Shops, parts counters and small food packers close plastic bags by hand, a few at a time, all day. They need a bench impulse bag sealer: a hand-worked tool that heats only for a short set time while the bag is held shut, then lets the weld cool under pressure. One hand holds the bag and the other works the arm.

The bags are flat polyethylene, up to 300 mm wide, with two layers up to 0.2 mm thick together. The tool stands on a dry indoor bench and plugs into a NEMA 5-15 outlet. Nobody who touches the sealing area may meet mains voltage.

The maker builds small mains-powered bench appliances and plans 50,000 sealers a year. Its tool room allows no more than two moving side cores in any mould or die, and the line has time for one hand adjustment per unit.

| Need | Target or limit |
|---|---|
| Weld | right across a 300 mm bag, at least 2.5 mm wide |
| Opening at the front, arm up | at least 80 mm |
| Heating time, set by the user | 0.2 to 1.4 s |
| Rate | five seals a minute at 1.4 s, without a rest |
| Supply | 110 V, 60 Hz; at most 450 W while heating, nothing with the arm up |
| Hand force to close fully | at most 15 N at the grip |
| Rough handling | 50 N at the grip, down when shut or up when open, without damage |
| Bench space, with all projections but not the cord | at most 520 by 115 mm |
| Height, arm up | at most 290 mm |
| Mass | at most 3.5 kg |

The designer's answer:

**Which way the arm swings**

The bag fixes the length: a straight hot line of just over 300 mm, so the machine is long and narrow. The arm can hinge along the long side, like a lid, or at one end. With 115 mm of width, a lid gets a lever of perhaps 100 mm. To open 80 mm at its edge it must swing 2 × asin(40/100) = 47°, and its hinge stands behind the bag mouth. An arm hinged at the rear end leaves both sides clear and needs only 15.8°. I take the end hinge, with the pin 34 mm from the rear and 114.5 mm above the bench.

An end hinge presses unevenly. The weld starts about 61 mm from the pin and ends 366 mm from it. With a pad fixed to the arm, 0.2 mm of film under the rear end would hold the front end 0.2 × 366/61 = 1.2 mm up, leaving 1 mm of air over the film. So the pad sits on its own bar, the platen, which hangs from the arm on a cross screw and brass sleeve 207 mm from the pin. It can rock 2.5° each way, and a slot lets it rise 4 mm against two springs, 85 mm either side of the sleeve.

The hand presses about 360 mm from the pin, so the lever ratio is 360/207 = 1.74. Each platen spring, of 0.7 mm wire, is 1 N/mm and 5 mm compressed as fitted: 5 N, rising to 9 N over the 4 mm. The pad lands 1.1° before the end of the stroke, and the rest of the stroke builds pressure. I wanted about 40 N on the film before any heat, so that wrinkles are flat. But that takes springs of 26 N each at the end of the stroke. With 4 N for the return spring less the arm's weight, the grip would then need 52/1.74 + 4 = 34 N, where 15 N is allowed. The softer springs put 14 N on the film when the heat starts and 18 N at the end.

**One lever for return, stop and switch**

The arm must lift itself, stop when open and switch the heat. A torsion spring, a separate stop and a switch under the arm would put three things around the hinge. Instead, one folded lever of 2 mm steel hangs on the hinge pin, is screwed to the arm and reaches down through the deck. Its bump compresses a spring against the housing: 26 N at 38 mm gives 1.0 Nm with the arm up, which I estimate at 1.4 times the moment of the arm's weight. Its legs meet the casting as the upper stop. Its finger presses the microswitch, which clicks 0.6° before the end of the stroke, when the platen springs are about half way. The finger is bent at assembly; that is the one hand adjustment.

**Heating the line safely**

A ribbon run straight from 110 V at 320 W would need 38 ohm. In nichrome 305 mm long and 3 mm wide, that is foil 0.003 mm thick, at mains voltage under a thin cloth. An isolating transformer giving 19 V allows a ribbon of 3 by 0.1 mm: 1.14 ohm, 19²/1.14 = 320 W, 17 A. With about 70 W lost in the transformer, the input is 390 W.

The ribbon lies on PTFE tape and under PTFE-coated glass cloth, both bought. Two black steel plates clamp the cloth. Heated by an estimated 180 K, the ribbon grows 305 × 180 × 14e-6 = 0.8 mm. Fixed at both ends it would buckle under the cloth. I screw its front end to a brass post and hook the rear end on a phosphor bronze leaf, which is sprung 4 mm and pulls with about 4 N. Phenolic insulators keep both posts off the casting.

The microswitch breaks the live core, so nothing is powered with the arm up. On the timer board, of whose components only the potentiometer and lamp are drawn, a relay connects the transformer, and a capacitor charging through the dial's potentiometer ends the pulse. The timer then stays latched until the arm rises, so holding the arm down gives cooling time and no second pulse.

**A body that is also the heat sink**

Five of the longest pulses a minute, 1.6 s each, are about 13 % duty: 390 × 0.13 = 51 W on average. A plastic shell would need a metal deck, a hinge bracket and a transformer frame inside it. A die-cast A380 housing with 2.5 mm walls does all three jobs. It is a ridge 80 mm wide at the foot, which clears the 63.5 mm transformer core. Its 42° shoulders carry the clamp plates and let the bag hang away. Two ears hold the hinge pin.

The die needs one slide for the timer window and one for the cord hole. The arm is cast too, as a channel open below with 2 mm walls, and has two slides for its hubs and swivel pockets. Both castings are then drilled, tapped, reamed and powder-coated, with threads and bores masked.

At this volume every repeated shape gets its own tool:

- The platen is a hollow aluminium extrusion, sawn and slotted. The silicone pad is extruded with a foot that keys into it.
- Lever, leaf, clamp plates and the vented bottom plate are stamped.
- Hinge pin and terminal posts are cold-headed.
- Grip, insulators and leaf seat are moulded phenolic. Timer cover and knob are ABS, and the feet are rubber.

Transformer, microswitch, potentiometer, ribbon, cord, plug and screws are bought.

**Putting it together**

Insulators, posts and leaf go into the housing first. Then come tape, ribbon, cloth and clamp plates, while the deck is open. The arm is built up on the bench with grip, springs, platen and lever, then lowered between the ears and pinned.

The return spring, switch and transformer go in from below, and the lever's finger is set. The cord follows. The timer's four leads are soldered through the front window, with one spare turn in each so that the module can come out again. Bottom plate and feet close the housing.

**Against the brief**

- Weld: met in size. The hot length is 305 mm and the ribbon 3 mm wide, but a 300 mm bag has only 2.5 mm to spare at each side. The deck needs marks to centre it, which aren't drawn yet. Weld quality on 0.2 mm of film is to be tested.
- Opening: met, about 99 mm under the pad's front end, and about 92 mm if the platen tips nose down, against 80 mm asked.
- Heating time: estimated at 0.15 to 1.6 s, to be tested.
- Rate: five pulses of 1.4 s are 12 % duty, inside the transformer's 15 %. I estimate the deck at 70 °C, which burns a hand that rests on it, so it needs more cooling surface or a guard. A heat run must settle this, and the temperatures of transformer, leaf seat and timer cover with it.
- Supply: met by calculation at 110 V, 390 W of the 450 W allowed, and nothing with the arm up. At the 120 V usual in a NEMA 5-15 outlet it would be 390 × (120/110)² = 464 W, so the buyer must confirm the voltage, or the transformer must be wound for 120 V. The sealing area carries an isolated 19 V, and the casting around it is earthed.
- Hand force: not yet shown. The pad lands with about 4 N at the grip. The switch's plunger, about 2 N at 60 mm from the pin, adds 2 × 60/360 = 0.3 N, so the end of the stroke takes 18/1.74 + 4 + 0.3 = 14.6 N of the 15 N allowed. This is still to be measured, as the 4 N and the plunger's 2 N are estimated. Platen springs 4 % too strong would already break the limit, so all the springs must first be worked out with their tolerances. Welds on wrinkled film must be tried with the heat starting at 14 N, about a third of what I wanted. If they leak, stiffer springs are needed, and the buyer must be asked for a higher hand force.
- Rough handling: to be tested. Pressed down, 50 N puts about 80 N on the pad. Pushed up, it puts 50 × 0.36 = 18 Nm on the lever, which I estimate yields locally from about 65 N.
- Bench space: met, 466 mm over the knob and 101 mm over the cord grip, within 520 by 115 mm.
- Height: met, about 256 mm of 290 mm.
- Mass: estimated at 3.1 kg, of which the transformer is 1.5 kg; to be weighed.
- Tooling and labour: met, with two slides at most and one adjustment.

The lever is the weak spot. An arm that is let go flies up and strikes its stop far harder than a hand pushes, and I expect cracks after some tens of thousands of such blows. Before release the stop must get a rubber buffer, or the lever thicker steel; the model has neither. The life test must include free releases. The heads of both terminal posts also bear on their insulators mostly over the holes in the casting, so the tightening torque needs proving on samples.

design.py (build123d, millimetres) builds the pieces and their assembly, and ends with product, the parts list, where each made piece names the folder of its shop programs. Its other words: bodies: what moves as one, the first standing still; joins: how the copies of a body hold; joints: a tree, each at 0 in the pose drawn; holds_by: the pair that keeps a setting, or hand, or load; flexible: thin and springy; stops: copies that meet at the end of a range; followers: pushed along until they touch; springs: their two ends; cables: drawn only; order: each copy with the way it comes from, and how far; show: about six seconds of the product at work; yearly: how many are made in a year; spec: the ratings, loads, sizes and flows of such a product; turn: leaves its place by turning. Part 1 of 2:

FILE: design.py
"""Hand impulse bag sealer, 300 mm seal, 110 V, 400 W. The hinge end is the rear, the knob end the front."""
import math
from functools import cache

from build123d import *


def sin(degrees):
    return math.sin(math.radians(degrees))


def cos(degrees):
    return math.cos(math.radians(degrees))


def tan(degrees):
    return math.tan(math.radians(degrees))


# Castings, mouldings and screw holes
WALL, RIB, DRAFT, RIB_DRAFT, CAST_DRAFT = 2.5, 1.6, 1, 0.6, 2
PILOT, CLEAR, BOSS = 2.3, 3.4, 6  # for 2.9 mm tapping screws and M3
BIG_CLEAR, BIG_BOSS = 4.5, 8.4  # for M4
PITCH = {3: 0.5, 4: 0.7, 5: 0.8}  # ISO coarse threads

# Housing: a die casting, which is the heater's heat sink
LENGTH, WIDTH, EDGE_R = 450, 80, 5
RIM_Z, BAND_Z, EAVES_Z, DECK_Z, TOWER_Z = 7, 15, 70, 95, 97
BAND, TOWER_X, TOWER_HALF = 1, 52, 23.5
SIDE_LEAN, REAR_LEAN, FRONT_LEAN, SLOPE = 1.5, 13.5, 8, 42
EAVES_HALF = WIDTH / 2 - BAND - (EAVES_Z - BAND_Z) * tan(SIDE_LEAN)
DECK_HALF = EAVES_HALF - (DECK_Z - EAVES_Z) / tan(SLOPE)
PIVOT_X, PIVOT_Z, EAR_R, EAR_ABOVE, EAR_T = 34, 114.5, 11.5, 8, 4.4
SLOT_X, SLOT_END, SLOT_HALF, STEP_X, STEP_L = 46, 71, 15, 414, 4  # the deck steps down to the front terminal
WELL_X, WELL_Z, WELL_HALF, STOP_Z = 89, 67, 7.2, 86  # the tension leaf's well, whose side walls stop the lever's legs
SCREW_PAD, PIN_BORE, BOND_AT = 6, 6, (125, 22, 62)  # the earth screw has a boss of its own
SEAT_HALF, SEAT_RISE, FIN_L, FIN_HALF = 6.2, 8, 4, 5  # the return spring's rear seat
FOOT_D, FOOT_WEB, FEET = 18, 2.5, [(LENGTH / 2 + i * 208, j * 29) for i in (-1, 1) for j in (-1, 1)]
LABEL_X, LABEL_Z, LABEL_L, LABEL_H, LABEL_T = 248, 36, 139, 41, 0.2  # it ends above the foot band

# Bottom plate
PLATE_L, PLATE_W, PLATE_T, PLATE_R = LENGTH - 6, WIDTH - 6, 0.8, 3
BEAD_L, BEAD_W, BEAD_H, BEADS = 180, 4, 2, [(0, -27), (0, 27), (-115, 0), (115, 0)]
VENT_L, VENT_W, VENTS = 6, 4, [(side * x, y) for side in (-1, 1) for x in range(44, 101, 8) for y in (-13.5, 13.5)]
EARTH_AT = (105, 14)
PLATE_HOLES = [(FEET, CLEAR), ([EARTH_AT], BIG_CLEAR)]

# Heater: 305 mm of ribbon between its cold ends has 1.14 ohm and takes 320 W at 19 V; the transformer loses 70 W more.
# The longest pulse warms the ribbon by 180 K; five of them a minute warm the deck to about 70 C.
CLAMP_X, CLAMP_DOWN, CLAMP_SCREWS = 241, 11, (-133, 0, 133)  # CLAMP_DOWN runs down the shoulder from the deck
CLAMP_L, CLAMP_W, CLAMP_T, CLAMP_R = 344, 18, 1.2, 4
TAPE_X, TAPE_W, TAPE_T, RIBBON_W, RIBBON_T = WELL_X - 3, 12.7, 0.13, 3, 0.1
EYELET_D, EYELET_BORE, EYELET_T = 6, 3.2, 0.4
RIBBON_Z = DECK_Z + TAPE_T
CLOTH_ENDS, CLOTH_T, CLOTH_LIFT = (-168, STEP_X - CLAMP_X), 0.15, TAPE_T + RIBBON_T
CLOTH_WING = 9  # it ends above the clamp screws

# Terminals: a brass post passes through the casting between two insulators; eyelet or leaf lies on its head, the lug between its nuts
WASHER_D, WASHER_T, POST_FLATS, POST_HEAD = 12, 1.2, 8, 1.5
POST_D, POST_L, POST_TAP, POST_TIP = 5, 13, 5.5, 0.5
POST_HOLE, SPIGOT_D, SPIGOT_L, SPIGOT_BORE = 8, 7.8, 1.1, 5.2
POST_TOP = WASHER_T + POST_HEAD
FRONT_POST, REAR_POST = Vector(425, 0, RIBBON_Z - POST_TOP), Vector(82, 0, WELL_Z)
LEAF_W, LEAF_T, LEAF_R, LEAF_TOE, LEAF_HEEL, LEAF_BEND, HOOK_W = 10, 0.5, 2, 5, 9, 80, 2
CRADLE_L, CRADLE_HALF, CRADLE_H = 13, WELL_HALF - 0.2, POST_TOP + 2  # the leaf seat keys the leaf and its post in the well
LEAF_RISE = RIBBON_Z - WELL_Z - POST_TOP
LEAF_L = (LEAF_RISE - LEAF_T * cos(LEAF_BEND)) / sin(LEAF_BEND)  # heel to the shoulders under the eyelet
LEAF_EDGE = [(LEAF_W / 2, 6, 3), (3, LEAF_L, 0.5), (HOOK_W / 2, LEAF_L), (HOOK_W / 2, LEAF_L + 2.2, 0.5)]
HOOK_X = REAR_POST.X - LEAF_HEEL - (LEAF_RISE + EYELET_T) / tan(LEAF_BEND)
ELEMENT_L = FRONT_POST.X - HOOK_X - math.sqrt(EYELET_BORE**2 - HOOK_W**2) / 2

# Arm: a die casting; x runs from the hinge pin toward the grip
OPEN, ARM_WALL = 15.8, 2  # shut, the arm lies level
# The pad lands first; the arm goes on by TRAVEL against the platen's springs, and the switch clicks half way, with 14 N on the film
TRAVEL, ROCK = 4, 2.5  # the platen's slot, and how far it can rock each way
ARM_TAIL, ARM_NOSE, ARM_LOW, ARM_TOP, ARM_HALF, NOSE_R = -12, 397.5, -10.5, 19, 14, 10
ARM_BACK, ARM_EDGE_R = [(70, ARM_TOP, 1250), (ARM_TAIL, 11, 15)], 3.5
PIN_D, PIN_HOLE, PIN_HALF, PIN_TIP, PIN_HEAD_D, PIN_HEAD_H = 5.9, 6.1, 23.6, 2.8, 10, 2
GROOVE_D, GROOVE_W = 5, 0.75  # for a DIN 6799 clip, size 5
HUB_D, HUB_HALF = 17, 19
SWIVEL_X, SWIVEL_Z, SWIVEL_SEAT = 207, -2.5, 10.5
NUT_SEAT, SLEEVE_D, SLEEVE_WALL, SLEEVE_L = 9.5, 4.8, 0.8, 16
PLATEN_L, PLATEN_W, PLATEN_WALL, PLATEN_TOP, PLATEN_SLOT, PAD_H = 336, 10, 1.2, 6, 5, 2.8
PAD_FACE = DECK_Z + CLOTH_LIFT + CLOTH_T - PIVOT_Z - SWIVEL_Z - TRAVEL
PLATEN_LOW = PAD_FACE + PAD_H
LIP_HALF, LIP_TOP, TEE_HALF, TEE_TOP, SQUEEZE = 2.6, PLATEN_LOW + PLATEN_WALL, 3.8, PLATEN_LOW + 3, 0.1  # the pad's groove
PLATEN_EDGE = [(TEE_HALF, TEE_TOP), (TEE_HALF, LIP_TOP), (LIP_HALF, LIP_TOP), (LIP_HALF, PLATEN_LOW),
               (PLATEN_W / 2, PLATEN_LOW, 0.5), (PLATEN_W / 2, PLATEN_TOP, 0.5)]
PLATEN_VOID = [(PLATEN_W / 2 - PLATEN_WALL, z, 0.5) for z in (TEE_TOP + PLATEN_WALL, PLATEN_TOP - PLATEN_WALL)]
PAD_EDGE = [(PLATEN_W / 2, PAD_FACE, 0.5), (PLATEN_W / 2, PLATEN_LOW), (LIP_HALF + SQUEEZE, PLATEN_LOW), (LIP_HALF + SQUEEZE, LIP_TOP),
            (TEE_HALF - 0.1, LIP_TOP, 0.4), (TEE_HALF - 0.1, TEE_TOP - 0.3, 0.4)]
PEGS, ARM_RIBS = (-85, 85), (-123, -41, 41, 123)  # from the swivel
PEG_D, PEG_HOLE, GUIDE_LOW = 4.2, 5.5, -9  # the springs' pegs, and the ribs' legs beside the platen
ROOF = ARM_TOP - ARM_WALL
PLATEN_SPRING = dict(wire=0.7, outer=8.5, fitted_length=ROOF - SWIVEL_Z - PLATEN_TOP)
GRIP_X, GRIP_LOW, GRIP_RISE, CROWN_R = 309, -10, 5, 44  # the grip's origin lies on the arm's back
CROWN = [(-3, 4.5), (20, 8.5), (45, 12), (72, 14.5), (88, 14.2), (107, 10.6)]
# The grip's plans at hem, neck, flare, rim and over the dome: height at the rear, rise, rear, nose, half width at each, nose radius
GRIP_PLANS = [(GRIP_LOW, 0, 0.4, 91.5, 15.7, 15.7, 12), (-8, GRIP_RISE, 0.3, 92.2, 15.8, 16, 12.2), (-4, GRIP_RISE, 0.15, 95.3, 16, 17.3, 13.8),
              (0, GRIP_RISE, 0, 103.5, 16.3, 20.3, 18), (16, GRIP_RISE, 1.5, 102, 14.8, 18.8, 16.5)]
GRIP_SCREWS, GRIP_BOSS, GRIP_PILOT = (40, 75), 7.5, 2.65  # phenolic takes thread-cutting screws in a pilot of 0.9 d

# Switch lever and return spring: two cheeks on the hinge pin, joined by a bridge that is screwed into the arm
LEVER_T, LEVER_R, LEVER_HALF, LEVER_X, EYE = 2, 2, 10.5, 25.5, 6.5
BRIDGE_REAR, BRIDGE_FRONT, BRIDGE_TOP, LEVER_SCREW_X = 24, 37.5, 2, 31
PADDLE_X, PADDLE_TOP, LEG_LOW, FINGER_LOW = 11, -30, -47, -65
FOLD = LEVER_R + LEVER_T
FOLD_X, FOLD_Y, FOLD_Z = PADDLE_X + FOLD, LEVER_HALF - FOLD, BRIDGE_TOP - FOLD
CHEEK_FRONT = [(BRIDGE_FRONT, FOLD_Z), (BRIDGE_FRONT, -8.5, 3), (LEVER_X, -9, 2), (LEVER_X, LEG_LOW, 1)]
CHEEK_REAR = [(FOLD_X, PADDLE_TOP + 3), (12.5, -9.5, 4), (-EYE, -7, 5)]
CHEEK_TOP = [(-EYE, EYE, 5), (7, EYE, 5), (BRIDGE_REAR - 2, FOLD_Z, 2), (BRIDGE_REAR, FOLD_Z)]
# The paddle is folded from the far leg; its finger is bent at assembly until the button goes 0.6 past its click
PADDLE = [(FOLD_Y, LEG_LOW), (-6, LEG_LOW, 2), (-6, FINGER_LOW, 2), (-12, FINGER_LOW, 2), (-12, PADDLE_TOP, 2), (FOLD_Y, PADDLE_TOP)]
BUMP_Z, BUMP_D, BUMP_H = -38, 4, 2.4  # the spring's seat
RETURN_SPRING = dict(wire=1.3, outer=13, fitted_length=27)

# Electrics
SWITCH_Z, SWITCH_T, BUTTON_Y, BUTTON_OUT = 55, 10.3, -9.1, 2.6
BUTTON_PRESS, BUTTON_TRAVEL = 1.6, 2.2  # it clicks at 1.0; the platen's slot ends the stroke before it bottoms
SWITCH_X = PIVOT_X + PADDLE_X - BUTTON_OUT + BUTTON_PRESS
SWITCH_HOLES = [(-2.8, 11.1), (-13.1, -11.1)]  # miniature snap switch, holes 22.2 x 10.3
SWITCH_TABS = [(-12.5, 20, 0), (-7, 20, 0)]
SHIELD_T, SHIELD_EDGE = 0.5, [(-20, -16, 2), (-0.5, -16, 1), (-0.5, -4, 1), (6, -4, 2), (6, 27, 2), (-20, 27, 2)]  # insulates and roofs the switch
CORE_Z, CORE_H, CORE_HOLES = 24, 38, [(i * 31.75, j * 25.4) for i in (-1, 1) for j in (-1, 1)]  # EI-76.2 laminations
LEADS = [(i * 25, j * 9, -3) for i in (-1, 1) for j in (-1, 1)]  # flying leads: primary on the far side, secondary on the near side
CORD_X, CORD_Z, CORD_HOLE, LUG_T, LUG_END, LOCK_T = 105, 30, 12.4, 0.8, (15, 0, 2.4), 0.5

# Timer: x runs across the front face and y up it, from the knob
KNOB_Z, KNOB_GAP, KNOB_L = 42, 0.5, 17
COVER_EDGE = [(31.5, -24, 3), (31, 27, 4), (10, 46, 4)]
WINDOW_EDGE = [(23.5, -14.2, 1), (23.5, 27.6, 2), (16.5, 35, 2)]
COVER_SCREWS = [(-27, -19.5), (27, -19.5), (0, 40.5)]
BOARD_EDGE, BOARD_T, BOARD_GAP = [(23, -13), (23, 27), (16, 34)], 1.6, 7.5
BOARD_SCREWS, BOARD_HOLE, LAMP_AT = [(-18.5, 1), (18.5, 1)], 3.2, (17, -7)
WIRE_PADS = [(7 * k - 10.5, 30) for k in range(4)]  # neutral, primary return, primary feed, live
SPARE_AT, SPARE_R, SPARE_PITCH = (325, 20, 32), 16.5, 2.8  # a tied turn in its four leads lets the timer come out to be wired
POT_TABS = [(-4.4, 0), (4.4, 0)]
DIAL_SWEEP, DIAL_TICKS = 280, 8
SHAFT_D, SHAFT_FLAT, SHAFT_L, POT_H = 6, 4.5, 25, 6.8  # 9 mm potentiometer with a 6 mm D shaft
CRUSH, CRUSH_R = 0.2, 0.6  # two ribs in the knob's bore are crushed by the shaft


def side_y(z):
    return WIDTH / 2 - BAND - (z - BAND_Z) * tan(SIDE_LEAN)


def rear_x(z):
    return BAND + (z - BAND_Z) * tan(REAR_LEAN)


def front_x(z):
    return LENGTH - BAND - (z - BAND_Z) * tan(FRONT_LEAN)


def stop_x(z):
    """The front of the lever when the arm is up."""
    return PIVOT_X + LEVER_X / cos(OPEN) + (PIVOT_Z - z) * tan(OPEN)


ARM = Pos(PIVOT_X, 0, PIVOT_Z) * Rot(0, -OPEN, 0)
PLATEN = ARM * Pos(SWIVEL_X, 0, SWIVEL_Z)
GRIP = ARM * Pos(GRIP_X, 0, ARM_TOP)
SEAT = ARM * Pos(PADDLE_X - RETURN_SPRING["fitted_length"], 0, BUMP_Z)
RIDGE = Pos(CLAMP_X, 0, DECK_Z)
SHOULDERS = [RIDGE * Pos(0, s * DECK_HALF) * Rot(-s * SLOPE, 0, 0) * Pos(0, s * CLAMP_DOWN) for s in (-1, 1)]
CLAMP_HOLES = [shoulder * Pos(x, 0) for shoulder in SHOULDERS for x in CLAMP_SCREWS]
PANEL = Plane((front_x(KNOB_Z), 0, KNOB_Z), (0, 1, 0), (cos(FRONT_LEAN), 0, sin(FRONT_LEAN))).location
BOARD = PANEL * Pos(0, 0, -BOARD_GAP) * Rot(0, 180, 0)
INLET = Pos(CORD_X, side_y(CORD_Z), CORD_Z) * Rot(SIDE_LEAN - 90, 0, 0)
SWITCH = Pos(SWITCH_X, 0, SWITCH_Z)
CORE = Pos(LENGTH / 2, 0, CORE_Z)
PLUG = Pos(300, 110, 11)
FLIP, TO_NEAR, TO_FAR = Rot(180, 0, 0), Rot(90, 0, 0), Rot(-90, 0, 0)
EARTH, BOND = Pos(*EARTH_AT, RIM_Z + PLATE_T), Pos(BOND_AT) * FLIP
CORE_BOSSES = [CORE * Pos(x, y, CORE_H) * FLIP for x, y in CORE_HOLES]
SWITCH_BOSSES = [SWITCH * Pos(x, y, SWITCH_T / 2 + SHIELD_T) * FLIP for x, y in SWITCH_HOLES]
# Tapped holes: mouth, thread, depth
HOUSING_TAPS = [*[(mouth, 3, SCREW_PAD + 1.5) for mouth in CLAMP_HOLES + [PANEL * Pos(*screw) for screw in COVER_SCREWS]],
                *[(mouth, 3, 7.5) for mouth in SWITCH_BOSSES + [Pos(x, y, RIM_Z + PLATE_T) * FLIP for x, y in FEET]],
                *[(mouth, 4, 8) for mouth in (*CORE_BOSSES, BOND)]]
LEVER_TAP = (Pos(LEVER_SCREW_X, 0, BRIDGE_TOP) * FLIP, 4, 8.6)
ON, UNDER = (Align.CENTER, Align.CENTER, Align.MIN), (Align.CENTER, Align.CENTER, Align.MAX)


def at(place, x=0, y=0, z=0):
    """A point of that place in the product's frame."""
    return list((place * Pos(x, y, z)).position)


def mirrored(edge):
    """All corners of a symmetric outline, from those on its right."""
    return [*edge, *[(-x, *rest) for x, *rest in reversed(edge)]]


def outline(corners, inset=0):
    """A face from corners (x, y) or (x, y, radius)."""
    with BuildSketch() as face:
        Polygon(*[tuple(corner[:2]) for corner in corners], align=None)
        for x, y, *radius in corners:
            if radius:
                fillet(face.vertices().sort_by_distance((x, y, 0))[0], *radius)
        if inset:
            offset(amount=-inset, kind=Kind.INTERSECTION)
    return face.sketch


def web(corners, half, draft=RIB_DRAFT):
    """An outline in XZ, thickened by half to each side at its foot and widening upward by the draft."""
    low, high = min(c[1] for c in corners), max(c[1] for c in corners)
    with BuildPart() as part:
        with BuildSketch(Plane.XZ):
            add(outline(corners))
        extrude(amount=WIDTH, both=True)
        with BuildSketch(Plane.YZ):
            add(outline(mirrored([(half + (z - low) * tan(draft), z) for z in (low - 1, high + 1)])))
        extrude(amount=LENGTH, both=True, mode=Mode.INTERSECT)
    return part.part


def post(d, height, draft=RIB_DRAFT):
    """A round boss or hole that widens upward by the draft."""
    return Solid.make_cone(d / 2, d / 2 + height * tan(draft), height)


def tap_drill(d, depth):
    """The drill for a thread so deep: its diameter, and the depth of its point."""
    return d - PITCH[d], depth + 2 * PITCH[d] + 0.3 * (d - PITCH[d])


def tapped(mouth, d, depth):
    """A tapped hole along -z of its mouth."""
    core, point = tap_drill(d, depth)
    return mouth * turned([(0, 0), (d / 2, 0), (d / 2, -depth), (core / 2, -depth), (core / 2, 0.3 * core - point), (0, -point)])


def gable(side, end, inset):
    """A rounded block with this side view, whose shoulders slope from the eaves up to end."""
    with BuildPart() as part:
        with BuildSketch(Plane.XZ):
            add(outline(side, inset))
        extrude(amount=WIDTH, both=True)
        with BuildSketch(Plane.YZ):
            add(outline(mirrored([(side_y(0), 0), (EAVES_HALF, EAVES_Z), end]), inset))
        extrude(amount=2 * LENGTH, both=True, mode=Mode.INTERSECT)
        fillet(part.edges() - part.edges().group_by(Axis.Z)[0], EDGE_R - inset)
        split(bisect_by=Plane.XY.offset(BAND_Z - inset))
    return part.part


@cache
def housing_form(inset):
    """Foot band, ridged body and hinge tower, or the room so far inside them."""
    with BuildPart() as form:
        with BuildSketch(Plane.XY.offset(RIM_Z)), Locations((LENGTH / 2, 0)):
            RectangleRounded(LENGTH - 2 * inset, WIDTH - 2 * inset, EDGE_R + BAND - inset)
        extrude(amount=BAND_Z - RIM_Z - inset, taper=DRAFT)
        add(gable([(PIVOT_X, 0), (front_x(0), 0), (front_x(120), 120), (PIVOT_X, 120)], (DECK_HALF, DECK_Z), inset))
        add(gable([(rear_x(0), 0), (TOWER_X + 4, 0), (TOWER_X - 1, 120), (rear_x(120), 120)], (TOWER_HALF, TOWER_Z), inset))
        step = [(STEP_X - STEP_L, 2 * DECK_Z - FRONT_POST.Z), (STEP_X + STEP_L, FRONT_POST.Z), (LENGTH, FRONT_POST.Z), (LENGTH, PIVOT_Z)]
        add(web([(x - inset / 3, z - inset) for x, z in step], WIDTH / 2), mode=Mode.SUBTRACT)
    return form.part


SEAT_LOW, SEAT_KNEE, FIN_LOW, FIN_TIP, FIN_ROOT = (at(SEAT, x, 0, z)[::2] for x, z in (
    (0, -FIN_HALF), (0, SEAT_RISE), (FIN_L, -FIN_HALF), (FIN_L, FIN_HALF - 1), (0, FIN_HALF)))


def deck_openings():
    """The lever's slot, the leaf's well and the window over the spring's seat."""
    top = TOWER_Z + 1
    return [web([(SLOT_X, STOP_Z), (SLOT_END, STOP_Z), (SLOT_END + 0.4, top), (SLOT_X - 0.4, top)], SLOT_HALF, CAST_DRAFT),
            web([(stop_x(WELL_Z) - 1, WELL_Z), (WELL_X, WELL_Z), (WELL_X + 1, top), (stop_x(top) - 1, top)], WELL_HALF, CAST_DRAFT),
            web([SEAT_LOW, FIN_LOW, (FIN_LOW[0] + 1, top), (SEAT_KNEE[0] - 0.4, top), SEAT_KNEE], SEAT_HALF)]


def timer_window():
    """The opening behind the timer cover, which widens along its slide."""
    with BuildPart() as window:
        with BuildSketch(Pos(-WALL - 1, 0) * PANEL):
            add(outline(mirrored(WINDOW_EDGE)))
        extrude(amount=60, dir=(1, 0, 0), taper=-CAST_DRAFT)
    return window.part

def housing_casting():
    tall = TOWER_Z - RIM_Z
    with BuildPart() as room:
        add(housing_form(WALL))
        with Locations([Pos(x, y, RIM_Z + PLATE_T) * Rot(0, 0, math.copysign(90, y)) for x, y in FEET]):  # columns, tied to the wall
            add([post(BOSS + 0.5, tall), web([(0, 0), (10, 0), (10, tall), (0, tall)], RIB / 2)], mode=Mode.SUBTRACT)
        for mouths, d, height, draft in ((CORE_BOSSES + [BOND], BIG_BOSS, 26, CAST_DRAFT), (SWITCH_BOSSES, BOSS, 38, 1.5)):
            with Locations([mouth.position for mouth in mouths]):
                add(post(d, height, draft), mode=Mode.SUBTRACT)
        for hole in CLAMP_HOLES:  # each boss flares toward the deck, so that the core draws
            for depth, flare in ((SCREW_PAD, 0), (WALL - 0.5, 2.5)):
                with BuildSketch(hole * Pos(0, -math.copysign(flare, hole.position.Y), -depth)):
                    Ellipse(BOSS / 2 + flare / 5 + 0.2, BOSS / 2 + flare + 0.4)
            loft(mode=Mode.SUBTRACT)
        for x, y, z in (at(PANEL, *screw, -SCREW_PAD) for screw in COVER_SCREWS):
            with Locations((x, y, z)):
                add(web([(0, -3.5), (6, -3.5), (6, 40), (-0.5, 40)], BOSS / 2, DRAFT), mode=Mode.SUBTRACT)
        floor = WELL_Z - WALL
        add(web([(stop_x(floor), floor), (WELL_X + WALL, floor, 2), (WELL_X + WALL + 1, DECK_Z), (stop_x(DECK_Z), DECK_Z)],
                WELL_HALF + WALL, CAST_DRAFT), mode=Mode.SUBTRACT)
        heel, knee = (at(SEAT, -WALL, 0, z)[::2] for z in (-FIN_HALF, SEAT_RISE))
        add(web([heel, SEAT_LOW, SEAT_KNEE, (SEAT_KNEE[0] - 0.4, TOWER_Z + 1), (knee[0] - 0.4, TOWER_Z + 1), knee],
                SEAT_HALF - WALL * sin(OPEN) * tan(RIB_DRAFT)), mode=Mode.SUBTRACT)
        add(web([(10, heel[1]), heel, (knee[0] + 1, knee[1]), (knee[0] + 1, TOWER_Z), (10, TOWER_Z)], RIB / 2), mode=Mode.SUBTRACT)
    with BuildPart() as ear:
        top, root = PIVOT_Z + EAR_ABOVE, TOWER_Z - 14
        with BuildSketch(Plane.XZ), Locations((PIVOT_X, 0)):
            add(outline(mirrored([(17.2, EAVES_Z), (17, root), (10, top, EAR_R)])))
        extrude(amount=-WIDTH)
        with BuildSketch(Plane.YZ):  # its outer face sweeps down into the tower's side
            add(outline([(TOWER_HALF - EAR_T - 0.2, EAVES_Z), (TOWER_HALF + 7.2, EAVES_Z), (TOWER_HALF + 7, root), (TOWER_HALF, TOWER_Z, 20),
                         (TOWER_HALF - 0.4, top + 1), (TOWER_HALF - EAR_T + 0.4, top + 1)]))
        extrude(amount=TOWER_X, mode=Mode.INTERSECT)
        fillet(ear.faces().sort_by(Axis.Z)[-1].edges().filter_by(Axis.Y, reverse=True), 1.6)
    with BuildPart() as housing:
        add([housing_form(0), ear.part, ear.part.mirror(Plane.XZ)])
        add(room.part, mode=Mode.SUBTRACT)
        add(deck_openings(), mode=Mode.SUBTRACT)
        add(web([SEAT_LOW, FIN_LOW, FIN_TIP, FIN_ROOT], WALL / 2, -DRAFT))  # fin inside the return spring
        with Locations([mouth.position for mouth in (*CORE_BOSSES, BOND)]):  # cored leads for the M4 threads
            add(post(3.1, 8, -CAST_DRAFT), mode=Mode.SUBTRACT)
        with Locations(FRONT_POST, REAR_POST):
            Hole(POST_HOLE / 2, WALL)
        with Locations(Pos(INLET.position) * TO_FAR):
            Hole(CORD_HOLE / 2, WALL + 1)
        add(timer_window(), mode=Mode.SUBTRACT)
    return housing.part


def make_housing():
    with BuildPart() as housing:
        add(housing_casting())
        add([tapped(*hole) for hole in HOUSING_TAPS], mode=Mode.SUBTRACT)
        with Locations(ARM * TO_NEAR):
            Hole(PIN_BORE / 2, WIDTH)
    return housing.part


@cache
def arm_form(inset, draft=DRAFT):
    """The arm's beam, or the room so far inside it."""
    half, nose, radius = ARM_HALF - inset, ARM_NOSE - inset, NOSE_R - inset
    with BuildPart() as form:
        with BuildSketch(Plane.XY.offset(ARM_LOW)):
            add(outline([(-20, -half), (nose, -half, radius), (nose, half, radius), (-20, half)]))
        extrude(amount=40, taper=draft)
        with BuildSketch(Plane.XZ):
            add(outline([(ARM_TAIL - 0.6, -20), (LENGTH, -20), (LENGTH, ARM_TOP), *ARM_BACK], inset))
        extrude(amount=WIDTH, both=True, mode=Mode.INTERSECT)
        fillet(form.faces().filter_by(Plane.XY).sort_by(Axis.Z)[-1].edges().sort_by(Axis.X)[-1], ARM_EDGE_R - inset)
    return form.part


def arm_casting():
    platen_top = SWIVEL_Z + PLATEN_TOP
    notch = platen_top + (ARM_RIBS[-1] + RIB / 2) * tan(ROCK)
    with BuildPart() as room:
        add(arm_form(ARM_WALL, CAST_DRAFT))
        with Locations([Pos(SWIVEL_X + x, 0) * Rot(0, 0, 90) for x in ARM_RIBS]):  # they guide the platen; the first and the last end its rocking
            add(web(mirrored([(PLATEN_W / 2 + 0.15, notch), (PLATEN_W / 2 + 0.55, GUIDE_LOW), (ARM_HALF, GUIDE_LOW), (ARM_HALF, ARM_TOP)]),
                    RIB / 2, CAST_DRAFT), mode=Mode.SUBTRACT)
        with Locations(Pos(LEVER_SCREW_X, 0, BRIDGE_TOP) * Rot(0, 0, 90)):
            add([post(BIG_BOSS, ARM_TOP, CAST_DRAFT), web(mirrored([(ARM_HALF, 0), (ARM_HALF, ARM_TOP)]), RIB / 2, CAST_DRAFT)], mode=Mode.SUBTRACT)
        with Locations([Pos(SWIVEL_X, 0, SWIVEL_Z) * Rot(0, 0, turn) for turn in (-90, 90)]):  # pads at the sleeve's ends
            add(web([(SLEEVE_L / 2 + 0.3, -5.5), (ARM_HALF, -5.5), (ARM_HALF, 22), (SLEEVE_L / 2 - 0.6, 22)], 4.8, CAST_DRAFT), mode=Mode.SUBTRACT)
        with Locations([(SWIVEL_X + x, 0, platen_top - 3) for x in PEGS]):
            add(post(PEG_D, ARM_TOP, CAST_DRAFT), mode=Mode.SUBTRACT)
    with BuildPart() as arm:
        add(arm_form(0))
        with Locations(TO_NEAR, TO_FAR):  # hubs, cored under the size of the bore
            add(turned([(0, 0), (HUB_D / 2 + 0.7, 0), (HUB_D / 2, HUB_HALF), (0, HUB_HALF)]))
            add(post(PIN_BORE - 2, HUB_HALF, CAST_DRAFT), mode=Mode.SUBTRACT)
        add(room.part, mode=Mode.SUBTRACT)
        with Locations(Pos(SWIVEL_X, -SWIVEL_SEAT, SWIVEL_Z) * TO_NEAR):
            add(post(6.6, 4, 2 * CAST_DRAFT), mode=Mode.SUBTRACT)
            Hole(1.6, WIDTH)
        with BuildSketch(Pos(SWIVEL_X, NUT_SEAT, SWIVEL_Z) * TO_FAR):  # pocket for an M3 lock nut
            RegularPolygon(2.85, 6, major_radius=False)
        extrude(amount=5, mode=Mode.SUBTRACT)
        with Locations([(GRIP_X + x, 0, ROOF) for x in GRIP_SCREWS]):
            Hole(CLEAR / 2, ARM_WALL)
    return arm.part


def make_arm():
    with BuildPart() as arm:
        add(arm_casting())
        add(tapped(*LEVER_TAP), mode=Mode.SUBTRACT)
        with Locations(TO_NEAR):
            Hole(PIN_BORE / 2, WIDTH)
    return arm.part


def crown(inset):
    """All that lies under the grip's domed back."""
    with BuildPart() as part:
        for x, z in CROWN:
            with BuildSketch(Plane.YZ.offset(x)), Locations((0, z - CROWN_R)):
                Circle(CROWN_R - inset)
        loft()
    return part.part


def grip_room(inset):
    """The hollow between the arm's back and the dome."""
    half, nose = ARM_HALF + 1 - inset, ARM_NOSE - GRIP_X + 2 - inset
    with BuildPart() as room:
        with BuildSketch(Plane.XY.offset(-4)):
            add(outline([(inset, -half), (nose, -half, NOSE_R), (nose, half, NOSE_R), (inset, half)]))
        extrude(amount=20, taper=DRAFT)
        add(crown(inset), mode=Mode.INTERSECT)
    return room.part


def make_grip():
    hem, neck, flare, rim, above = GRIP_PLANS
    with BuildPart() as grip:
        for rows in ((hem, neck), (neck, flare, rim), (rim, above)):
            for z, rise, rear, nose, rear_half, nose_half, radius in rows:
                with BuildSketch(Pos(0, 0, z) * Rot(0, -rise, 0)):
                    add(outline([(rear, -rear_half), (nose, -nose_half, radius), (nose, nose_half, radius), (rear, rear_half)]))
            loft()
        add(crown(0), mode=Mode.INTERSECT)
        fillet(grip.faces().sort_by_distance((50, 0, 50))[0].edges(), 1)
        with Locations((-GRIP_X, 0, -ARM_TOP - 0.2)):
            add(arm_form(-0.2), mode=Mode.SUBTRACT)
        add(grip_room(WALL), mode=Mode.SUBTRACT)
        for x, height in zip(GRIP_SCREWS, (10, 13)):  # bosses
            with Locations((x, 0)):
                add(post(GRIP_BOSS, height))
                add(post(GRIP_PILOT, height - 1.3, -RIB_DRAFT), mode=Mode.SUBTRACT)
    return grip.part


def make_lever():
    inner = LEVER_HALF - LEVER_T
    with BuildPart() as lever:
        with BuildSketch(Plane.YZ.offset(BRIDGE_REAR)):
            add(outline(mirrored([(LEVER_HALF, BRIDGE_TOP, FOLD), (LEVER_HALF, FOLD_Z - 1), (inner, FOLD_Z - 1), (inner, BRIDGE_TOP - LEVER_T, LEVER_R)])))
        extrude(amount=BRIDGE_FRONT - BRIDGE_REAR)
        with Locations((LEVER_SCREW_X, 0, BRIDGE_TOP)):
            Hole(BIG_CLEAR / 2, LEVER_T)
        with BuildSketch(Plane.XZ.offset(inner), Plane.XZ.offset(-LEVER_HALF)):
            add(outline([*CHEEK_FRONT, (FOLD_X, LEG_LOW), *CHEEK_REAR, *CHEEK_TOP]))
            Circle(PIN_HOLE / 2, mode=Mode.SUBTRACT)
        extrude(amount=LEVER_T)
        with BuildSketch(Plane.XY.offset(LEG_LOW)):
            add(outline([(FOLD_X + 1, LEVER_HALF), (PADDLE_X, LEVER_HALF, FOLD), (PADDLE_X, 0), (PADDLE_X + LEVER_T, 0),
                         (PADDLE_X + LEVER_T, inner, LEVER_R), (FOLD_X + 1, inner)]))
        extrude(amount=PADDLE_TOP - LEG_LOW)
        with BuildSketch(Plane.YZ.offset(PADDLE_X)):
            add(outline(PADDLE))
        extrude(amount=LEVER_T)
        for x, mode in ((PADDLE_X, Mode.ADD), (PADDLE_X + LEVER_T, Mode.SUBTRACT)):
            with Locations(Pos(x, 0, BUMP_Z) * Rot(0, -90, 0)):
                Cone(BUMP_D / 2 + BUMP_H, BUMP_D / 2, BUMP_H, align=ON, mode=mode)
    return lever.part


def make_platen():
    with BuildPart() as platen:
        with BuildSketch(Plane.YZ):
            add(outline(mirrored(PLATEN_EDGE)))
            add(outline(mirrored(PLATEN_VOID)), mode=Mode.SUBTRACT)
        extrude(amount=PLATEN_L / 2, both=True)
        with BuildSketch(Plane.XZ), Locations((0, -TRAVEL / 2)):
            SlotOverall(SLEEVE_D + TRAVEL, PLATEN_SLOT, rotation=90)
        extrude(amount=PLATEN_W, both=True, mode=Mode.SUBTRACT)
        with Locations([(x, 0, PLATEN_TOP) for x in PEGS]):
            Hole(PEG_HOLE / 2, 2 * PLATEN_WALL)
    return platen.part


def make_pad():
    with BuildPart() as pad:
        with BuildSketch(Plane.YZ):
            add(outline(mirrored(PAD_EDGE)))
        extrude(amount=PLATEN_L / 2, both=True)
    return pad.part


def turned(corners):
    with BuildPart() as part:
        with BuildSketch(Plane.XZ):
            add(outline(corners))
        revolve(axis=Axis.Z)
    return part.part


def ring(d, bore, height):
    return turned([(bore / 2, 0), (d / 2, 0), (d / 2, height), (bore / 2, height)])


PIN_PROFILE = [(0, -PIN_HALF - PIN_TIP), (PIN_D / 2, -PIN_HALF - PIN_TIP, 1), (PIN_D / 2, PIN_HALF),
               (PIN_HEAD_D / 2, PIN_HALF), (PIN_HEAD_D / 2, PIN_HALF + PIN_HEAD_H, 1), (0, PIN_HALF + PIN_HEAD_H)]


def make_hinge_pin():
    with BuildPart() as pin:
        add(turned(PIN_PROFILE))
        with Locations((0, 0, -PIN_HALF - GROOVE_W)):
            add(ring(PIN_HEAD_D, GROOVE_D, GROOVE_W), mode=Mode.SUBTRACT)
    return pin.part


def make_swivel_sleeve():
    return ring(SLEEVE_D, SLEEVE_D - 2 * SLEEVE_WALL, SLEEVE_L)


def make_spring(wire, outer, fitted_length):
    return ring(outer, outer - 2 * wire, fitted_length)


def make_clamp_plate():
    with BuildPart() as plate:
        with BuildSketch():
            RectangleRounded(CLAMP_L, CLAMP_W, CLAMP_R)
            with Locations([(x, 0) for x in CLAMP_SCREWS]):
                Circle(CLEAR / 2, mode=Mode.SUBTRACT)
        extrude(amount=CLAMP_T)
    return plate.part


def make_tension_leaf():
    blade = Plane((-LEAF_HEEL, 0, 0), (0, 1, 0), (sin(LEAF_BEND), 0, cos(LEAF_BEND))).location
    with BuildPart() as leaf:
        with BuildSketch(Plane.XZ):
            add(outline([(LEAF_TOE, 0), (LEAF_TOE, LEAF_T), (LEAF_T * tan(LEAF_BEND / 2) - LEAF_HEEL, LEAF_T, LEAF_R),
                         at(blade, 0, 4, LEAF_T)[::2], at(blade, 0, 4)[::2], (-LEAF_HEEL, 0, LEAF_R + LEAF_T)]))
        extrude(amount=LEAF_W / 2, both=True)
        fillet(leaf.edges().filter_by(Axis.Z).group_by(Axis.X)[-1], 2)
        with BuildSketch(blade):
            add(outline(mirrored([(LEAF_W / 2, 4), *LEAF_EDGE])))
        extrude(amount=LEAF_T)
        Hole(CLEAR / 2, LEAF_T)
    return leaf.part


def make_terminal_washer():
    return turned([(SPIGOT_BORE / 2, -SPIGOT_L), (SPIGOT_D / 2 - 0.1, -SPIGOT_L), (SPIGOT_D / 2, 0), (WASHER_D / 2, 0),
                   (WASHER_D / 2 - 0.1, WASHER_T, 0.4), (SPIGOT_BORE / 2, WASHER_T)])


def make_leaf_seat():
    with BuildPart() as seat:
        with BuildSketch():
            RectangleRounded(CRADLE_L, 2 * CRADLE_HALF, 1)
        extrude(amount=CRADLE_H, taper=DRAFT)
        add(make_terminal_washer())
        with Locations((0, 0, POST_TOP - 0.2)):
            add(web(mirrored([(CRADLE_L, 0), (CRADLE_L, CRADLE_H)]), LEAF_W / 2 + 0.1, DRAFT), mode=Mode.SUBTRACT)
        with BuildSketch(Plane.XY.offset(WASHER_T)):
            RegularPolygon(POST_FLATS / 2 + 0.1, 6, major_radius=False)
        extrude(amount=POST_HEAD, mode=Mode.SUBTRACT)
        Hole(SPIGOT_BORE / 2, CRADLE_H)
    return seat.part


def make_terminal_post():
    with BuildPart() as terminal:
        with BuildSketch():
            RegularPolygon(POST_FLATS / 2, 6, major_radius=False)
        extrude(amount=POST_HEAD)
        add(turned([(0, -POST_L), (POST_D / 2 - POST_TIP, -POST_L), (POST_D / 2, POST_TIP - POST_L), (POST_D / 2, 0), (0, 0)]))
        add(tapped(Pos(0, 0, POST_HEAD), 3, POST_TAP), mode=Mode.SUBTRACT)
    return terminal.part


def make_switch_shield():
    with BuildPart() as shield:
        with BuildSketch():
            add(outline(SHIELD_EDGE))
            with Locations(SWITCH_HOLES):
                Circle(CLEAR / 2, mode=Mode.SUBTRACT)
        extrude(amount=SHIELD_T)
    return shield.part


def make_foot():
    return turned([(1.6, 0), (FOOT_D / 2, 0), (FOOT_D / 2 - 0.5, -RIM_Z, 2.5), (4.2, -RIM_Z, 0.5), (4, -FOOT_WEB), (1.6, -FOOT_WEB)])


def make_bottom_plate():
    with BuildPart() as plate:
        with BuildSketch():
            RectangleRounded(PLATE_L, PLATE_W, PLATE_R)
            for places, d in PLATE_HOLES:
                with Locations([(x - LENGTH / 2, y) for x, y in places]):
                    Circle(d / 2, mode=Mode.SUBTRACT)
            with Locations(VENTS):
                SlotCenterToCenter(VENT_L, VENT_W, rotation=90, mode=Mode.SUBTRACT)
        extrude(amount=PLATE_T)
        for z, mode in ((PLATE_T, Mode.ADD), (0, Mode.SUBTRACT)):
            with BuildSketch(Plane.XY.offset(z)), Locations(BEADS):
                RectangleRounded(BEAD_L + 2 * BEAD_H, BEAD_W + 2 * BEAD_H, 1 + BEAD_H)
            extrude(amount=BEAD_H, taper=45, mode=mode)
    return plate.part


def make_label():
    with BuildPart() as label:
        with BuildSketch():
            RectangleRounded(LABEL_L, LABEL_H, 0.5)
        extrude(amount=LABEL_T)
    return label.part

def make_timer_cover():
    with BuildPart() as cover:
        with BuildSketch():
            add(outline(mirrored(COVER_EDGE)))
        extrude(amount=WALL, taper=3)
        fillet(cover.edges().group_by(Axis.Z)[-1], 0.8)
        with Locations([(x, y, -BOARD_GAP) for x, y in BOARD_SCREWS]):
            add(post(BOSS, BOARD_GAP))
            add(post(PILOT, BOARD_GAP + 1, -RIB_DRAFT), mode=Mode.SUBTRACT)
        for places, d in ((COVER_SCREWS, CLEAR), ([LAMP_AT], 5.2), ([(0, 0)], SHAFT_D + 0.6)):
            with Locations(places):
                Hole(d / 2, WALL)
        with BuildSketch(Plane.XY.offset(WALL)), PolarLocations(12, DIAL_TICKS, 90 - DIAL_SWEEP / 2, DIAL_SWEEP, endpoint=True):
            Rectangle(4, 1)
        extrude(amount=-0.4, mode=Mode.SUBTRACT)
    return cover.part


def shaft_section():
    with BuildSketch() as section:
        Circle(SHAFT_D / 2)
        with Locations((0, -SHAFT_FLAT)):
            Rectangle(SHAFT_D, SHAFT_D, mode=Mode.SUBTRACT)
    return section.sketch


def make_knob():
    with BuildPart() as knob:
        add(turned([(0, 0), (9, 0), (8.8, 2, 0.8), (6.2, 2, 0.8), (5.5, KNOB_L, 1.5), (0, KNOB_L)]))
        add(web([(4, 1), (8.4, 1), (6, KNOB_L - 2, 0.5), (4, KNOB_L - 2)], 0.8, -DRAFT), rotation=(0, 0, 90))  # pointer
        with BuildSketch():
            add(shaft_section())
            with PolarLocations(SHAFT_D / 2 + CRUSH_R - CRUSH, 2, 45, 180):
                Circle(CRUSH_R, mode=Mode.SUBTRACT)
        extrude(amount=SHAFT_L - BOARD_GAP - WALL - KNOB_GAP, mode=Mode.SUBTRACT)
        add(post(SHAFT_D + 2, 8, -2 * DRAFT), mode=Mode.SUBTRACT)
    return knob.part


def make_timer_board():
    with BuildPart() as board:
        with BuildSketch():
            add(outline(mirrored(BOARD_EDGE)))
            for places, d in ((BOARD_SCREWS, BOARD_HOLE), (WIRE_PADS, 1.6), (POT_TABS, 2.2)):
                with Locations(places):
                    Circle(d / 2, mode=Mode.SUBTRACT)
        extrude(amount=BOARD_T)
    return board.part


# Bought parts
M4_NUT, M5_THIN_NUT, M3_WASHER, M3_LOCK, M4_LOCK = (4, 7, 3.2), (5, 8, 2.5), (7, 3.2, 0.5), (6, 3.2, 0.4), (8, 4.3, LOCK_T)
M5_WASHER = (10, 5.3, 1)  # between insulator and nut; it reaches over the rim of the casting's hole
PAN_HEADS = {2.9: (5.5, 2.4), 3: (5.6, 2.4), 4: (8, 3.1)}


@cache
def make_screw(d, length):
    head, high = PAN_HEADS[d]
    tip, point = (0.38 * d, 0.12 * d) if d in (3, 4) else (0.1 * d, 0.8 * d)
    with BuildPart() as screw:
        add(turned([(0, -length), (tip, -length), (d / 2, point - length), (d / 2, 0), (head / 2, 0), (head / 2, high, high / 2), (0, high)]))
        with PolarLocations(0, 2, 0, 180):
            add(web(mirrored([(0.15 * d, 0.4 * high), (0.5 * d, high)]), 0.11 * d), mode=Mode.SUBTRACT)
    return screw.part


def make_nut(d, flats, height):
    with BuildPart() as nut:
        with BuildSketch():
            RegularPolygon(flats / 2, 6, major_radius=False)
            Circle(d / 2, mode=Mode.SUBTRACT)
        extrude(amount=height)
    return nut.part


def make_lock_nut():
    with BuildPart() as nut:
        add([make_nut(3, 5.5, 2.4), ring(5.2, 3, 4)])
    return nut.part


def make_clip():
    with BuildPart() as clip:
        add(ring(11, GROOVE_D, 0.7))
        extrude(outline([(0, -2), (6, -2.3), (6, 2.3), (0, 2)]), 1, mode=Mode.SUBTRACT)
    return clip.part


def make_lug(bore):
    with BuildPart() as lug:
        with BuildSketch():
            Circle(bore / 2 + 2)
            Rectangle(8, 4, align=(Align.MIN, Align.CENTER))
            Circle(bore / 2, mode=Mode.SUBTRACT)
        extrude(amount=LUG_T)
        with BuildSketch(Plane.YZ.offset(7)), Locations(LUG_END[1:]):
            Circle(2.3)
        extrude(amount=8)
    return lug.part


def make_element():
    with BuildPart() as element:
        Box(ELEMENT_L, RIBBON_W, RIBBON_T, align=(Align.MAX, Align.CENTER, Align.MIN))
        with Locations((0, 0), (-ELEMENT_L, 0)):
            Cylinder(EYELET_D / 2, EYELET_T, align=ON)
            Hole(EYELET_BORE / 2, 1)
    return element.part


def make_tape():
    with BuildPart() as tape:
        Box(STEP_X - TAPE_X, TAPE_W, TAPE_T, align=(Align.MIN, Align.CENTER, Align.MIN))
    return tape.part


def make_cover_cloth():
    def face(out):
        top = CLOTH_LIFT + out
        return [(DECK_HALF + (out - top * cos(SLOPE)) / sin(SLOPE), top, EDGE_R + out),
                (DECK_HALF + CLOTH_WING * cos(SLOPE) + out * sin(SLOPE), out * cos(SLOPE) - CLOTH_WING * sin(SLOPE))]
    with BuildPart() as cloth:
        with BuildSketch(Plane.YZ.offset(CLOTH_ENDS[0])):
            add(outline(mirrored(face(0) + face(CLOTH_T)[::-1])))
        extrude(amount=CLOTH_ENDS[1] - CLOTH_ENDS[0])
    return cloth.part


def make_transformer():
    with BuildPart() as transformer:
        Box(76.2, 63.5, CORE_H, align=ON)
        with Locations(CORE_HOLES):
            Hole(2.5, CORE_H)
        with BuildSketch(Plane.XZ), Locations((0, CORE_H / 2)):
            RectangleRounded(50, CORE_H + 24, 8)
        extrude(amount=18.5, both=True)
    return transformer.part


def make_microswitch():
    with BuildPart() as switch:
        with BuildSketch():
            RectangleRounded(15.9, 27.8, 2, align=(Align.MAX, Align.CENTER))
            with Locations(SWITCH_HOLES):
                Circle(1.55, mode=Mode.SUBTRACT)
        extrude(amount=SWITCH_T / 2, both=True)
        with Locations(SWITCH_TABS):
            Box(0.5, 10, 4.8, align=(Align.CENTER, Align.MAX, Align.CENTER))
        with Locations((0, BUTTON_Y)):
            Box(2 * 6.2, 2.9, 4.3, mode=Mode.SUBTRACT)
    return switch.part


def make_switch_button():
    with BuildPart() as button:
        Box(BUTTON_OUT + 4, 2.8, 4.2, align=(Align.MAX, Align.CENTER, Align.CENTER))
        fillet(button.edges().filter_by(Axis.Y).group_by(Axis.X)[-1], 1.5)
    return button.part


def make_potentiometer():
    with BuildPart() as pot:
        Box(10, 11, POT_H, align=ON)
        with Locations((0, 0, POT_H)):
            Hole(SHAFT_D / 2 + 0.03, POT_H - 1)
    return pot.part


def make_pot_shaft():
    with BuildPart() as shaft:
        with Locations((0, 0, 1)):
            Cylinder(SHAFT_D / 2, BOARD_GAP + WALL - 1, align=ON)
        with BuildSketch(Plane.XY.offset(1)):
            add(shaft_section())
        extrude(amount=SHAFT_L - 1)
    return shaft.part


def make_lamp():
    with BuildPart() as lamp:
        add(turned([(0, 0), (2.9, 0), (2.9, 1), (2.5, 1), (2.5, 8.6, 2.4), (0, 8.6)]))
        Box(3, 0.5, 4, align=UNDER)
    return lamp.part


def make_cord_grip():
    with BuildPart() as gland:
        add(turned([(3.3, -8), (6, -8), (6, 5.5), (8.4, 5.5), (8.4, 16), (6, 22), (3.3, 22)]))
        add(make_nut(8, 15, 3.5))
    return gland.part


def make_plug():
    with BuildPart() as plug:  # NEMA 5-15P
        for x, wide, high in ((0, 11, 11), (14, 25, 22), (32, 25, 22)):
            with BuildSketch(Plane.YZ.offset(x)):
                RectangleRounded(wide, high, 5)
        loft(ruled=True)
        with BuildSketch(face := Plane.YZ.offset(32)), Locations((-6.35, -5), (6.35, -5)):
            Rectangle(1.5, 6.35)
        extrude(amount=17)
        with BuildSketch(face), Locations((0, 6.9)):  # the earth pin makes first
            Circle(4.75 / 2)
        extrude(amount=21)
    return plug.part


POSTS = [Pos(FRONT_POST), Pos(REAR_POST)]
UNDER_POSTS = [place * Pos(0, 0, -WALL) * turn for place, turn in zip(POSTS, (Rot(0, 180, 0), FLIP))]
FRONT_LUG, REAR_LUG = LUGS = [place * Pos(0, 0, WASHER_T + M5_WASHER[2] + M5_THIN_NUT[2]) for place in UNDER_POSTS]
NUT_SEATS = [place * Pos(0, 0, z) for z in (-M5_THIN_NUT[2], LUG_T) for place in LUGS]
TERMINAL_SEATS = [place * Pos(0, 0, POST_TOP + t + M3_WASHER[2]) for place, t in zip(POSTS, (EYELET_T, LEAF_T))]
PLATE_LUG, BOND_LUG = EARTH * Pos(0, 0, LOCK_T + M4_NUT[2]), BOND * Pos(0, 0, LOCK_T)
EARTH_SEATS, BOND_SEAT = [EARTH, PLATE_LUG * Pos(0, 0, LUG_T)], BOND_LUG * Pos(0, 0, LUG_T)
CORE_SEATS = [CORE * Pos(*hole) * FLIP for hole in CORE_HOLES]
LEVER_SEAT = ARM * LEVER_TAP[0] * Pos(0, 0, LEVER_T)

if __name__ == "__main__":
    screw = make_screw(2.9, 9.5)
    assembly = Compound(children=[
        Location() * make_housing(),  # Housing-1
        ARM * make_arm(),  # Arm-1
        GRIP * make_grip(),  # Grip-1
        *[GRIP * Pos(x, 0, -ARM_WALL) * FLIP * screw for x in GRIP_SCREWS],  # Grip screw
        ARM * make_lever(),  # Switch lever-1
        LEVER_SEAT * ring(*M4_LOCK),  # Lever lock washer-1
        LEVER_SEAT * Pos(0, 0, LOCK_T) * make_screw(4, 10),  # Lever screw-1
        ARM * TO_FAR * make_hinge_pin(),  # Hinge pin-1
        ARM * Pos(0, -PIN_HALF) * TO_NEAR * Rot(0, 0, -30) * make_clip(),  # Pin clip-1
        SEAT * Rot(0, 90, 0) * make_spring(**RETURN_SPRING),  # Return spring-1
        PLATEN * make_platen(),  # Platen-1
        PLATEN * make_pad(),  # Pad-1
        *[PLATEN * Pos(x, 0, PLATEN_TOP) * make_spring(**PLATEN_SPRING) for x in PEGS],  # Platen spring
        PLATEN * Pos(0, -SLEEVE_L / 2) * TO_FAR * make_swivel_sleeve(),  # Swivel sleeve-1
        PLATEN * Pos(0, -SWIVEL_SEAT) * TO_NEAR * make_screw(3, 25),  # Swivel screw-1
        PLATEN * Pos(0, NUT_SEAT) * TO_FAR * make_lock_nut(),  # Swivel nut-1
        Pos(TAPE_X, 0, DECK_Z) * make_tape(),  # Lower tape-1
        Pos(FRONT_POST.X, 0, RIBBON_Z) * make_element(),  # Element-1
        RIDGE * make_cover_cloth(),  # Cover cloth-1
        *[place * Pos(0, 0, CLOTH_T) * make_clamp_plate() for place in SHOULDERS],  # Clamp plate
        *[place * Pos(0, 0, CLOTH_T + CLAMP_T) * make_screw(3, 6) for place in CLAMP_HOLES],  # Clamp screw
        *[place * make_terminal_washer() for place in (POSTS[0], *UNDER_POSTS)],  # Terminal washer
        POSTS[1] * make_leaf_seat(),  # Leaf seat-1
        *[place * Pos(0, 0, WASHER_T) * make_terminal_post() for place in POSTS],  # Terminal post
        *[place * Pos(0, 0, WASHER_T) * ring(*M5_WASHER) for place in UNDER_POSTS],  # Post washer
        *[place * make_nut(*M5_THIN_NUT) for place in NUT_SEATS],  # Terminal nut
        *[place * make_lug(5.3) for place in LUGS],  # Terminal lug
        POSTS[1] * Pos(0, 0, POST_TOP) * make_tension_leaf(),  # Tension leaf-1
        *[place * FLIP * ring(*M3_WASHER) for place in TERMINAL_SEATS],  # Terminal plain washer
        *[place * ring(*M3_LOCK) for place in TERMINAL_SEATS],  # Terminal lock washer
        *[place * Pos(0, 0, M3_LOCK[2]) * make_screw(3, 6) for place in TERMINAL_SEATS],  # Terminal screw
        SWITCH * Pos(0, 0, SWITCH_T / 2) * make_switch_shield(),  # Switch shield-1
        SWITCH * make_microswitch(),  # Microswitch-1
        SWITCH * Pos(BUTTON_OUT, BUTTON_Y) * make_switch_button(),  # Microswitch button-1
        *[SWITCH * Pos(x, y, -SWITCH_T / 2) * FLIP * make_screw(3, 16) for x, y in SWITCH_HOLES],  # Switch screw
        CORE * make_transformer(),  # Transformer-1
        *[place * Pos(0, 0, LOCK_T) * make_screw(4, 45) for place in CORE_SEATS],  # Transformer screw
        INLET * make_cord_grip(),  # Cord grip-1
        INLET * Pos(0, 0, -WALL) * FLIP * make_nut(12, 17, 5),  # Cord grip nut-1
        PLUG * make_plug(),  # Mains plug-1
        PANEL * make_timer_cover(),  # Timer cover-1
        *[PANEL * Pos(x, y, WALL) * make_screw(3, 8) for x, y in COVER_SCREWS],  # Cover screw
        BOARD * make_timer_board(),  # Timer board-1
        *[BOARD * Pos(x, y, BOARD_T) * screw for x, y in BOARD_SCREWS],  # Board screw
        PANEL * Pos(0, 0, -BOARD_GAP) * make_potentiometer(),  # Potentiometer-1
        PANEL * Pos(0, 0, -BOARD_GAP) * make_pot_shaft(),  # Potentiometer shaft-1
        PANEL * Pos(*LAMP_AT, 4 - BOARD_GAP) * make_lamp(),  # Lamp-1
        PANEL * Pos(0, 0, WALL + KNOB_GAP) * make_knob(),  # Knob-1
        Pos(LENGTH / 2, 0, RIM_Z) * make_bottom_plate(),  # Bottom plate-1
        EARTH * Pos(0, 0, -PLATE_T) * FLIP * make_screw(4, 10),  # Earth screw-1
        BOND_SEAT * Pos(0, 0, LOCK_T) * make_screw(4, 8),  # Bond screw-1
        *[place * ring(*M4_LOCK) for place in (*EARTH_SEATS, BOND, BOND_SEAT, *CORE_SEATS)],  # Toothed washer
        *[place * Pos(0, 0, LOCK_T) * make_nut(*M4_NUT) for place in EARTH_SEATS],  # Earth nut
        *[place * make_lug(4.3) for place in (PLATE_LUG, BOND_LUG)],  # Earth lug
        *[Pos(x, y, RIM_Z) * make_foot() for x, y in FEET],  # Foot
        *[Pos(x, y, RIM_Z - FOOT_WEB) * FLIP * ring(*M3_WASHER) for x, y in FEET],  # Foot washer
        *[Pos(x, y, RIM_Z - FOOT_WEB - M3_WASHER[2]) * FLIP * make_screw(3, 10) for x, y in FEET],  # Foot screw
        Pos(LABEL_X, -side_y(LABEL_Z), LABEL_Z) * Rot(90 - SIDE_LEAN, 0, 0) * make_label(),  # Label-1
    ])


def made(name, material, finish, **more):
    return {name: {"folder": name.lower().replace(" ", "_"), "material": material, "finish": finish, **more}}


def copies(name, count):
    return [f"{name}-{k + 1}" for k in range(count)]


def put(names, way, travel):
    return {"put": [names] if isinstance(names, str) else names, "from": list(way), "travel": travel}


def lead(d, colour, *points):
    """A cable on the base, running smoothly through its points."""
    line = [Vector(*p) for p in points]
    ways = [(b - a).normalized() for a, b in zip([line[0], *line], [*line[1:], line[-1]])]
    return {"d": d, "finish": colour, "through": [["base", list(p), list(way)] for p, way in zip(line, ways)]}


def spare(side, layer):
    """One lead's turn in the bundle behind the timer, which is two leads wide and two deep."""
    r = SPARE_R + layer * SPARE_PITCH / 2
    return [at(Pos(SPARE_AT), r * sin(turn), SPARE_PITCH * (side / 2 + 1 - turn / 180), -r * cos(turn)) for turn in range(0, 361, 45)]


UP, FAR, FRONT = Vector(0, 0, 1), Vector(0, 1, 0), Vector(1, 0, 0)
ARM_UP, ALONG_ARM, PANEL_OUT, INLET_OUT = Plane(ARM).z_dir, Plane(ARM).x_dir, Plane(PANEL).z_dir, Plane(INLET).z_dir
NEUTRAL, RETURN, FEED, LIVE = ([at(BOARD, *pad, z) for z in (25, BOARD_T)] for pad in WIRE_PADS)
CORD_END = at(INLET, 0, 0, -8)
HANK = [(106, 123, 15), (111, 180, 5), (118, 260, 4), (138, 349, 4), (175, 386, 5), (218, 373, 6), (255, 352, 4), (293, 351, 4), (333, 331, 4),
        (328, 293, 4), (290, 290, 4), (269, 333, 4), (255, 343, 4), (219, 346, 4), (175, 356, 7), (171, 394, 14), (208, 407, 13), (238, 371, 10),
        (255, 356, 11), (278, 355, 12), (318, 360, 12), (338, 335, 11), (323, 307, 12), (291, 308, 12), (255, 346, 11), (214, 351, 11), (182, 370, 16),
        (183, 403, 21), (214, 415, 23), (241, 390, 17), (255, 352, 18), (280, 313, 18), (277, 276, 12), (253, 225, 5), (240, 174, 4), (240, 133, 5)]
LAND = math.degrees(TRAVEL / SWIVEL_X)  # the pad lies flat so far before the end of the stroke
GREEN = "#566f72 paint"
MICROSWITCH, POTENTIOMETER = "miniature microswitch 250 V 15 A, pin plunger, solder terminals", "9 mm rotary potentiometer 250k, insulated 6 mm D shaft"

product = {
    "name": "Impulse bag sealer",
    "yearly": 50000,
    "pieces": {
        **made("Housing", "aluminium A380", GREEN),
        **made("Arm", "aluminium A380", GREEN),
        **made("Grip", "bakelite", "black plastic"),
        **made("Switch lever", "mild steel S235", "zinc steel"),
        **made("Hinge pin", "cold-heading steel C10C", "zinc steel"),
        **made("Return spring", "spring steel", "zinc steel"),
        **made("Platen", "aluminium 6063-T6", "aluminium"),
        **made("Pad", "silicone", "#b9aa8c plastic"),
        **made("Platen spring", "spring steel", "zinc steel"),
        **made("Swivel sleeve", "brass C260", "brass"),
        **made("Clamp plate", "steel DC01", "#2e2d2b paint"),
        **made("Terminal washer", "bakelite", "#8e3524 plastic"),
